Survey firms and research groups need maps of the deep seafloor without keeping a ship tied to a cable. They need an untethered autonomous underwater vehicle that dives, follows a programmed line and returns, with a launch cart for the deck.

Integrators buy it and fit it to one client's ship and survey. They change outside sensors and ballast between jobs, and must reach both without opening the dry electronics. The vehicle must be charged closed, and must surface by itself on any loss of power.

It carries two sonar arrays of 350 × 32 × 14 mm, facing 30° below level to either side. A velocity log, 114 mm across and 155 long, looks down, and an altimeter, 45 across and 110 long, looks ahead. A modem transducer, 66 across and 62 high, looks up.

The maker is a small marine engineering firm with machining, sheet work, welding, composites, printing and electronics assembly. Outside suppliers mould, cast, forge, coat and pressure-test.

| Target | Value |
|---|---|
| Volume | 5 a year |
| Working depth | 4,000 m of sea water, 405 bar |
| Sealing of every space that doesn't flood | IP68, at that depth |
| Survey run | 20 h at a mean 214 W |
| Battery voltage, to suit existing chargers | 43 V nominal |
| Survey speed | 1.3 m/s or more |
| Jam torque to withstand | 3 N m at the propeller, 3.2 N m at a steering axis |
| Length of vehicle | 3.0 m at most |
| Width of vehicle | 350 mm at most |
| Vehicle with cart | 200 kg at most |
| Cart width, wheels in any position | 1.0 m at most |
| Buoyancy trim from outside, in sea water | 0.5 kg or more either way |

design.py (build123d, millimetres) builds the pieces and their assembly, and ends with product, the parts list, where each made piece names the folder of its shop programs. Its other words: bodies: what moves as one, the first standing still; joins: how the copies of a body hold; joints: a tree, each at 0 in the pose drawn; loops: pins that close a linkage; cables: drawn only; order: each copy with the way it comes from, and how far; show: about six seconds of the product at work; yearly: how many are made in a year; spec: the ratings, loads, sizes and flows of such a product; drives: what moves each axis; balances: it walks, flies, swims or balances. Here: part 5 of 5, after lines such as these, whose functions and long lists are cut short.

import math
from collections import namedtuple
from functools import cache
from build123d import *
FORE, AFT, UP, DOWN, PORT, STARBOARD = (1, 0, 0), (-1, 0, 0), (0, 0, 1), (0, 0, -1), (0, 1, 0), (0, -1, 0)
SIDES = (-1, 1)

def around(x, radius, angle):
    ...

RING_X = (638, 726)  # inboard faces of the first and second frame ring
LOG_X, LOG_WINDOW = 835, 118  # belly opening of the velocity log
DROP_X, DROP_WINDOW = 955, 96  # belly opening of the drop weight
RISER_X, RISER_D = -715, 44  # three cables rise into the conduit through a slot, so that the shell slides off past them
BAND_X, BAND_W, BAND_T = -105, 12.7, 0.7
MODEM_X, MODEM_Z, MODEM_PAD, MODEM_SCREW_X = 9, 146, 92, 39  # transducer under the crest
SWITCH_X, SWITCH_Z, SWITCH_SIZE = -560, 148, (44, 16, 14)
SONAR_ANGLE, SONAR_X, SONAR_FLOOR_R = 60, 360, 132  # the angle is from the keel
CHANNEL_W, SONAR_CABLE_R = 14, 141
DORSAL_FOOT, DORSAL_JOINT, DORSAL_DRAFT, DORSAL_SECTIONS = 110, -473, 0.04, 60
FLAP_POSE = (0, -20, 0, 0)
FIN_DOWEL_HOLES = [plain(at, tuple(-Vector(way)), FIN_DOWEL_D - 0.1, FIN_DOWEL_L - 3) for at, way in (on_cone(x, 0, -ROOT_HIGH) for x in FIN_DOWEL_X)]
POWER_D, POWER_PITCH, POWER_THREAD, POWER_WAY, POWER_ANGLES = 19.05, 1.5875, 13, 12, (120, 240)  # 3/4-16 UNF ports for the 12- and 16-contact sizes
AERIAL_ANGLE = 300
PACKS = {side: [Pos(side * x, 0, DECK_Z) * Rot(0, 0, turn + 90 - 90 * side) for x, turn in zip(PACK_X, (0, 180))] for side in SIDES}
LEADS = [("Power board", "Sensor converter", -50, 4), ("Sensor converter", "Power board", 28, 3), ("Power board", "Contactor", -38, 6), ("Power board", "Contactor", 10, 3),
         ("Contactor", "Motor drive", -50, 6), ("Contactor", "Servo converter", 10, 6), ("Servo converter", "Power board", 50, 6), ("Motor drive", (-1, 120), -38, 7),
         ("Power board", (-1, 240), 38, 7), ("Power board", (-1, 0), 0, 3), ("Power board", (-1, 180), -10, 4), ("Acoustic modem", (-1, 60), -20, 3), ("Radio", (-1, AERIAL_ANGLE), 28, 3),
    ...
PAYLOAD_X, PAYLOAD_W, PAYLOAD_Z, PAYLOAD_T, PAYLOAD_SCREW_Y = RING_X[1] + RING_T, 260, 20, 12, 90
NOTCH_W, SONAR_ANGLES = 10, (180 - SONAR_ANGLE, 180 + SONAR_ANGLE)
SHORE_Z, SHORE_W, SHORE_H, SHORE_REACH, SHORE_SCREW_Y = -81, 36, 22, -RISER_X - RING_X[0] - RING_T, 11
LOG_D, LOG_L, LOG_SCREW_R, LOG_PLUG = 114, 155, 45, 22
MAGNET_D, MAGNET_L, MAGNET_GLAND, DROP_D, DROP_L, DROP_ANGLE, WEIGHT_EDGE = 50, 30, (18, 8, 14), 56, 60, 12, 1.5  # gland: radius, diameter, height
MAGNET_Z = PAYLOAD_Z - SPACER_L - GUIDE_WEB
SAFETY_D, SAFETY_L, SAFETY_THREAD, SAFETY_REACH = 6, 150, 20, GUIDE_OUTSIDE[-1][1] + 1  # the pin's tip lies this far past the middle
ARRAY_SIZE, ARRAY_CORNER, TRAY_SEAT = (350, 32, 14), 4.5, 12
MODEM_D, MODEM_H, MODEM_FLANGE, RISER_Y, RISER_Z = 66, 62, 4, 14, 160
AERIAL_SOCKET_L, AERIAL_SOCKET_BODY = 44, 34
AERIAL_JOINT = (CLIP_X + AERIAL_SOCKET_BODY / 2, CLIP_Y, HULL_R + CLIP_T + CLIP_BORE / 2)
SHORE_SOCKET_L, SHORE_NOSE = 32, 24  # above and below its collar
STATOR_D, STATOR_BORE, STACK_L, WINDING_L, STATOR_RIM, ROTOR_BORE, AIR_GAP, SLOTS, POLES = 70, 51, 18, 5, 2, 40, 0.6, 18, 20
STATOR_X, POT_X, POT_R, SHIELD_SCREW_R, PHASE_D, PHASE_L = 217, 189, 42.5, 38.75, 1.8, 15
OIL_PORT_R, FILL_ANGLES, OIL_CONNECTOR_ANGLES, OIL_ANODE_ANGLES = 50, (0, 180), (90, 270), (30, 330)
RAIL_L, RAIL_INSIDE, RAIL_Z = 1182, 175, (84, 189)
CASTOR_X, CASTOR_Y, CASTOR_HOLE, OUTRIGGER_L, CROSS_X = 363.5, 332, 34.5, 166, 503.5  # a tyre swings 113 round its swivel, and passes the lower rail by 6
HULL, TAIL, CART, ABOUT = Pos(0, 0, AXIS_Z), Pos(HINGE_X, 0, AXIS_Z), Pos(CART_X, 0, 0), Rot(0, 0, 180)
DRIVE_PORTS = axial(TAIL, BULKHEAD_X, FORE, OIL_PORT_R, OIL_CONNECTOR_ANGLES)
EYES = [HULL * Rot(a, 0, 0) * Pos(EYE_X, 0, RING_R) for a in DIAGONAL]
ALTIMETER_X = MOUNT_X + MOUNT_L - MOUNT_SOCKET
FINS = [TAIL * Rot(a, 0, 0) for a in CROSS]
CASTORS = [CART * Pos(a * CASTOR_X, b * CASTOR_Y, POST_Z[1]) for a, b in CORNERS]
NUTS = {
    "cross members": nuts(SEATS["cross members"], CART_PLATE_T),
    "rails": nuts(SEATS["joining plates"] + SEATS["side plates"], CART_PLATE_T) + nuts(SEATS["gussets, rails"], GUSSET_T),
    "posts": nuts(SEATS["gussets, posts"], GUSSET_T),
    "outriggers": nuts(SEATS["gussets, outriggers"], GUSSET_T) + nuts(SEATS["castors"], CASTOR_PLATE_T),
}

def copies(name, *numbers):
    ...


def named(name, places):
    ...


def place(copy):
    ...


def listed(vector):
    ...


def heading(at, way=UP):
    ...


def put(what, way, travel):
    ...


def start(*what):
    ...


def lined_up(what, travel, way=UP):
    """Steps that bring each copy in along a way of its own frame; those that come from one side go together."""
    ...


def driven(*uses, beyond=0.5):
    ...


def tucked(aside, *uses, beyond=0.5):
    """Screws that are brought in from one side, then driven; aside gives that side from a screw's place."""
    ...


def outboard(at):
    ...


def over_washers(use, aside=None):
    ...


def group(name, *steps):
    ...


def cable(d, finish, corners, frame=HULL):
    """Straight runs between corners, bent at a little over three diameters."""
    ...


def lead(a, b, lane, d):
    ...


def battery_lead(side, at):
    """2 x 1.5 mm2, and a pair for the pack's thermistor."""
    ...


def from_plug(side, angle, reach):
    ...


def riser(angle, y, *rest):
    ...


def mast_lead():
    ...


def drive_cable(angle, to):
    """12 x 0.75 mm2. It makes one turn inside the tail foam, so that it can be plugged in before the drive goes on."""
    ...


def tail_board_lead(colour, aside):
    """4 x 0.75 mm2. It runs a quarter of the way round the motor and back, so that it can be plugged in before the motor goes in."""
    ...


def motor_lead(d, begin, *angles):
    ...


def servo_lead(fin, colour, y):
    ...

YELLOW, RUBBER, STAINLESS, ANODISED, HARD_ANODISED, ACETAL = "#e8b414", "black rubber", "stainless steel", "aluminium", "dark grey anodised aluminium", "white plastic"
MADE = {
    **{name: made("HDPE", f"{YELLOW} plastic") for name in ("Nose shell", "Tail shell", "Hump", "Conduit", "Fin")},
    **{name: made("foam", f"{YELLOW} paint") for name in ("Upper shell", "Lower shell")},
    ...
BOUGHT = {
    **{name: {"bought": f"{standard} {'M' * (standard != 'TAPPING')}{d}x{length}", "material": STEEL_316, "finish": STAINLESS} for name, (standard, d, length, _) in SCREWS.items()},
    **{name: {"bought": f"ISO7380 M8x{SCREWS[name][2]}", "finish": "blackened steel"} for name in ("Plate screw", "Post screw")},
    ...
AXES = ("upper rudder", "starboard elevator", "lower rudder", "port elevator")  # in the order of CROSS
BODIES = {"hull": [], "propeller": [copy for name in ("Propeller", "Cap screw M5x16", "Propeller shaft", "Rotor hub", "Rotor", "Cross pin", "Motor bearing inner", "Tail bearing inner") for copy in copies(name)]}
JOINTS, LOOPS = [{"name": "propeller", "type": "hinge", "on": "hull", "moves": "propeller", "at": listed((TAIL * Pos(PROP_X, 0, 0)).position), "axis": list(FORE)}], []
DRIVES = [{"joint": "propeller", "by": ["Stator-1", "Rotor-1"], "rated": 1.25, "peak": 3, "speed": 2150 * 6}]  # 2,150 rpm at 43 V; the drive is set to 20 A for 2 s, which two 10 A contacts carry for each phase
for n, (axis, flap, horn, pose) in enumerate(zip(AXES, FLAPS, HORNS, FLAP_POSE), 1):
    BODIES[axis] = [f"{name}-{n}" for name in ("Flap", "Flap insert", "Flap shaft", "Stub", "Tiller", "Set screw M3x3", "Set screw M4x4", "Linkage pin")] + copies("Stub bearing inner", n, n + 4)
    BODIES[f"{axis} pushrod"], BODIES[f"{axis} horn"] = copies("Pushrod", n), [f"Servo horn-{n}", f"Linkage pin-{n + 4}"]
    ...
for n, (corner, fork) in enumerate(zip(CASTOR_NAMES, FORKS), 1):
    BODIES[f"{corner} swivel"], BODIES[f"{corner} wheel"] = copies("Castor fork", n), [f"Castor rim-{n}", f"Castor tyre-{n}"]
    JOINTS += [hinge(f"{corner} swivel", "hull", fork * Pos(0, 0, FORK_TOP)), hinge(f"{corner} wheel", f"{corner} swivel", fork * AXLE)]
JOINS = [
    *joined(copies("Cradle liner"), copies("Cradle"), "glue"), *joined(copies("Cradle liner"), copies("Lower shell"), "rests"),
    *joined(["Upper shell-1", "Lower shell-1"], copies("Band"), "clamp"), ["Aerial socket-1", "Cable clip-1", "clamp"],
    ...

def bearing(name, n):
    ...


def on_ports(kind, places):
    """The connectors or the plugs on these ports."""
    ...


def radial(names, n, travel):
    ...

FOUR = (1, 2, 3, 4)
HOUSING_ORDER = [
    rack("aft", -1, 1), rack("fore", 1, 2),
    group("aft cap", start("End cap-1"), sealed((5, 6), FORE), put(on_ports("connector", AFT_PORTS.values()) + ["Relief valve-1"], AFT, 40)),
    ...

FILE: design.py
NOSE_ORDER = [
    group("first ring", start("Eye ring-1"), put(copies("Spacer")[:4], FORE, 20), over_washers("spacers, aft")),
    group("release", start("Drop guide-1"), put("Drop magnet", DOWN, 110), put(["Spacer-5"], UP, 20)),
    group("payload", start("Frame ring-1"), put(copies("Nose rod") + ["Payload deck-1"], FORE, 20), driven("nose rods", "payload deck"),
          put("Velocity log", DOWN, 170), put("@release", DOWN, 170), driven("log", "hanger")),  # the release is turned with its pin's way athwart before its screw is tightened
    group("nose block", start("Altimeter mount-1"), put("Nose foam", AFT, 300), put("Altimeter", FORE, 110), driven("altimeter")),
    put("@first ring", FORE, 70), driven("first ring"), put("@payload", FORE, 30), over_washers("spacers, fore", outboard), put("Deck foam", FORE, 270),
    put(copies("Pinger") + copies("Trim weight"), FORE, 130), put("Nose plate", FORE, 30), driven("plate, rods", "plate, deck"), put("@nose block", FORE, 30), driven("mount"),
    *(group(f"eye {n}", start(f"Eye socket-{n}"), lined_up([f"Eye bolt-{n}"], 20)) for n in FOUR),
    put("Nose shell", FORE, 760), driven("nose shell", beyond=8), *(put(f"@eye {n}", heading(at), 35) for n, at in zip(FOUR, EYES)), put("Drop weight", DOWN, 80), put("Safety pin", PORT, SAFETY_L),
]
TAIL_ORDER = [
    *(group(f"tiller {n}", start(f"Tiller-{n}"), radial([f"Pushrod-{n}"], n, 20), radial([f"Linkage pin-{n}"], n, 20)) for n in FOUR),
    group("servo core", start("Servo core-1"), *(radial([f"Servo case-{n}", f"Servo horn-{n}"], n, 40) for n in FOUR), driven("servos")),
    group("rotor", start("Rotor hub-1"), put("Rotor", AFT, 35)),
    group("shaft", start("Propeller shaft-1"), put(bearing("Motor", 1), FORE, 60), put("@rotor", FORE, 50), lined_up("Cross pin", 35), put(bearing("Motor", 2), FORE, 20)),
    group("motor", start("Motor bulkhead-1"), put(["Oil O-ring-2"], AFT, 40), put(["Stator-1", "Windings-1", "Motor leads-1"], AFT, 45), put("@shaft", AFT, 55),
          put("Wave washer", AFT, 360), put("Shield", AFT, 370), driven("shield"), put(on_ports("connector", DRIVE_PORTS) + copies("Anode")[4:], FORE, 40), put("Compensator", FORE, 60)),
    group("tail drive", start("End cone-1"), *(radial(bearing("Stub", n + row), n, 30) for row in (0, 4) for n in FOUR),
          *([{"put": [f"@tiller {n}"], "path": [heading(FINS[n - 1], (0, 0, -2)), [120, 0, 0]]}] + radial([f"Stub-{n}"], n, 45) for n in FOUR), driven("tillers"), lined_up("Stub seal", 20, DOWN),
          put("@servo core", FORE, 70), driven("core"), lined_up(copies("Linkage pin")[4:], 50), put("Tail board", FORE, 20), driven("tail board"),
          put(["Oil O-ring-1"], FORE, 80), put("Barrel", FORE, 100), put("@motor", FORE, 410), driven("barrel"),
          put(bearing("Tail", 1), AFT, 60), put("Shaft seal", AFT, 55), lined_up("Fill valve", 20), put(copies("Plug seal ring") + copies("Plug seal lip"), FORE, 20),
          put(copies("Fill plug") + on_ports("plug", DRIVE_PORTS), FORE, 20)),  # before the plugs go in it takes 1.5 l of oil under vacuum, which floods the servos too and isn't drawn
    group("aft ring", start("Frame ring-2"), put(copies("Frame rod") + copies("Shore bracket"), AFT, 20), over_washers("tail rods"), driven("shore bracket"),
          put("Shore socket", DOWN, 40), driven("shore socket", "tail rim")),
    *(group(f"fin {n}", start(f"Fin-{n}"), lined_up(copies("Fin dowel", 2 * n - 1, 2 * n), 20, DOWN)) for n in FOUR),
    group("tail shell", start("Tail shell-1"), *(put(f"@fin {n}", heading(FINS[n - 1], FIN_DOWEL_HOLES[0].along), 30) for n in FOUR)),
    *(group(f"fitting {n}", start(f"Tip fitting-{n}"), lined_up([f"Bush-{n}"], 15)) for n in FOUR),
    put("@aft ring", AFT, 70), tucked(lambda at: [0, *listed(at.position - HULL.position)[1:]], "aft ring"), put("Tail foam", AFT, 270), put("@tail drive", AFT, 170), driven("tail drive"), put("Cone foam", AFT, 410),
    put("Foam washer", AFT, 10), driven("cone foam"), put("Slide nut", UP, 30), put("@tail shell", AFT, 730), driven("tail shell", beyond=8), put("Dummy plug", DOWN, 45),
    lined_up("Flap shaft", 30), lined_up("Flap", 120), lined_up("Flap insert", 10), driven("flaps"), *(radial(f"@fitting {n}", n, 30) for n in FOUR),
    lined_up("Nut", 10), driven("fittings"), put("Propeller", AFT, 45), driven("propeller"),
    group("aerial socket", start("Cable clip-1"), put("Aerial socket", FORE, 60)), put("@aerial socket", UP, 30), driven("clip"), put(["Aerial plug-2"], FORE, 20),
    group("mast", start("Mast-1"), put("Antenna board", DOWN, 115)), group("hump", start("Hump-1"), put("@mast", UP, 20), put("Mast washer", DOWN, 10), driven("mast")),
    put("@hump", UP, 100), put("Conduit", UP, 70), driven("hump", "conduit, aft", "conduit, fore", beyond=40),
]
CART_ORDER = [
    group("cart", start(*copies("Cross member")), put(named("Slot nut", NUTS["cross members"]), PORT, 360), put(copies("Rail", 1, 2), UP, 50), put("Post", UP, 50),
          put(named("Slot nut", NUTS["posts"]), UP, 50), put(copies("Rail", 3, 4), UP, 50), put(named("Slot nut", NUTS["rails"]), FORE, RAIL_L + 20),
          put("Joining plate", DOWN, 20), driven("cross members", "joining plates"), lined_up("Side plate", 40), driven("side plates", "posts"), lined_up("Lock nut", 20), put("Cradle", UP, 200),
          put("Cradle liner", UP, 170), lined_up("Gusset", 45, FORE), lined_up("Outrigger", 50),
          *(put([copy for copy in named("Slot nut", NUTS["outriggers"]) if place(copy).position.Y * b > 0], (0, b, 0), OUTRIGGER_L) for b in SIDES),
          tucked(outboard, "gussets, rails", "gussets, posts", "gussets, outriggers", "gussets, cradles", beyond=25),
          *(put([f"Castor {part}-{n}" for part in ("plate", "fork", "rim", "tyre")], DOWN, 120) for n in FOUR),
          tucked(lambda at: listed(3 * min((at.position - castor.position for castor in CASTORS), key=lambda v: v.length))[:2] + [0], "castors")),
    put("@cart", DOWN, 170),  # the vehicle is lowered into it
]

# Supply rails:
#   43 V, 25 A: four batteries, each through its 10 A fuse on the power board; feeds the contactor through a 25 A fuse, and the magnetic switch through a 4 A fuse.
#   50.4 V, 5 A: the charger, through the shore socket under the tail (two contacts a pole; the other four are the computer's Ethernet), a switch and a diode, to the batteries.
#   The watchdog reads the four packs' thermistors, and closes that switch only while all lie between 0 and 45 C and both leak probes are dry.
#   43 V, 3 A: the magnetic switch, which is the main switch, feeds the sensor converter and the power board's two converters.
#   43 V switched: the contactor feeds the motor drive and the servo converter, 19 A at most. The motor cable has two cores for each phase (8.3 A rated, 20 A peak) and five for the Hall sensors.
#   7.4 V, 17 A: the servo converter, through the power board, the servo cable (four cores a pole) and the tail board, to four servos (4 A each at stall).
#   The other four cores take each servo its command and bring back its angle. The servo cable's plugs are 16-way and smaller, and fit no socket of the motor's.
#   24 V, 4.2 A: the sensor converter, through the power board, to the computer, which feeds and reads inertial unit, sonar processor, log, altimeter, depth sensor,
#   modem and radio, and commands the motor drive by CAN.
#   24 V, 0.4 A and 5 V, 0.6 A: two converters on the power board, for its watchdog, the drop magnet (0.15 A) and the contactor's coil (0.1 A).
#   Aerials: one 50 ohm coaxial line from the radio, through the aerial connector and a socket under the hump, to the mast, where core and braid are soldered to the board;
#   it also feeds the strobe. The radio's own cell keeps both alive when the packs are dead.
#   Stop: the contactor's coil is fed only through the magnetic switch, which so cuts all five drives; the watchdog does so on a leak or when the computer falls silent,
#   and lets the drop weight go. A blown fuse, flat or tripped packs, or a dead watchdog let it go too.
CABLES = [
    *(lead(*row) for row in LEADS), *(battery_lead(side, at) for side in SIDES for at in PACKS[side]),
    *(cable(6, RUBBER, [*from_plug(1, a, RING_X[1] - 8), *(around(x, SONAR_CABLE_R, a) for x in (RING_X[1] - 8, SONAR_X + ARRAY_SIZE[0] / 2))]) for a in SONAR_ANGLES),
    cable(6, RUBBER, from_plug(1, 180, LOG_X - LOG_D / 2 - LOG_PLUG)),
    cable(5, RUBBER, [*from_plug(1, 300, 700), (PAYLOAD_X, 45, 0), (800, 72, 0), (905, 72, 0), (992, 0, 0), (ALTIMETER_X - LOG_PLUG, 0, 0)]),
    cable(5, RUBBER, [*from_plug(1, 60, 700), (PAYLOAD_X, -45, 0), (790, -72, -20), (890, -72, -20), *((DROP_X, -MAGNET_GLAND[0], z) for z in (-20, MAGNET_Z + MAGNET_GLAND[2]))]),
    *(drive_cable(*angles) for angles in zip(POWER_ANGLES, OIL_CONNECTOR_ANGLES)), cable(6, RUBBER, [*from_plug(-1, 180, -RISER_X), (RISER_X, 0, SHORE_Z - SHORE_H / 2 + SHORE_SOCKET_L)]),
    riser(0, 0, (SWITCH_X - SWITCH_SIZE[0] / 2, 0, RISER_Z)), mast_lead(),
    riser(60, -RISER_Y, *((BAND_X + x, -RISER_Y, RISER_Z + lift) for x, lift in ((-50, 0), (-18, 16), (18, 16), (50, 0))), (MODEM_X - MODEM_SCREW_X, -RISER_Y, RISER_Z)),
    riser(AERIAL_ANGLE, RISER_Y, (DORSAL_JOINT, RISER_Y, RISER_Z), *((AERIAL_JOINT[0] - AERIAL_SOCKET_L - x, *AERIAL_JOINT[1:]) for x in (25, 0))),
    *(motor_lead(PHASE_D, STATOR_X - STACK_L - WINDING_L - PHASE_L, 90 + 20 * k, OIL_CONNECTOR_ANGLES[0] + 2.4 * k - 1.2) for k in (-1, 0, 1)),
    motor_lead(PHASE_D, STATOR_X - STACK_L - WINDING_L - 2.5, 270 + 180 / SLOTS, 180, OIL_CONNECTOR_ANGLES[0] + 3.6),
    *(tail_board_lead(*row) for row in (("grey", -3.6), ("black", 0), ("red", 3.6))),
    *(servo_lead(fin, colour, y) for fin in FINS for colour, y in (("brown", -1.4), ("red", 0), ("orange", 1.4))),
]


def steer(turns, *angles):
    return {"move": {"propeller": 360 * turns, **{axis: angle - pose for axis, angle, pose in zip(AXES, angles, FLAP_POSE)}}, "seconds": 1.2, "steady": True}


product = {
    "name": "Deep-sea survey AUV on its launch cart",
    "yearly": 5,
    "pieces": {**{name: {"folder": name.lower().replace(" ", "_"), **piece} for name, piece in MADE.items()}, **BOUGHT},
    "bodies": BODIES,
    "joins": JOINS,
    "joints": JOINTS,
    "loops": LOOPS,
    "drives": DRIVES,
    "balances": True,
    "cables": CABLES,
    "order": [step for steps in HOUSING_ORDER + NOSE_ORDER + TAIL_ORDER + CART_ORDER for step in steps],
    "show": [steer(2, 0, 25, 0, -25), steer(4, 0, -25, 0, 25), steer(6, 25, 0, -25, 0), steer(8, -25, 25, 25, -25), steer(10, 0, 0, 0, 0)],
    "spec": {"size": [2716, None, None], "grams": 166000, "volts": 43, "watts": 214, "ip": 68, "run_hours": 20,
             "loads": [{"joint": "propeller", "newton_metres": 3}, {"joint": AXES[0], "newton_metres": 3.2}]},
}
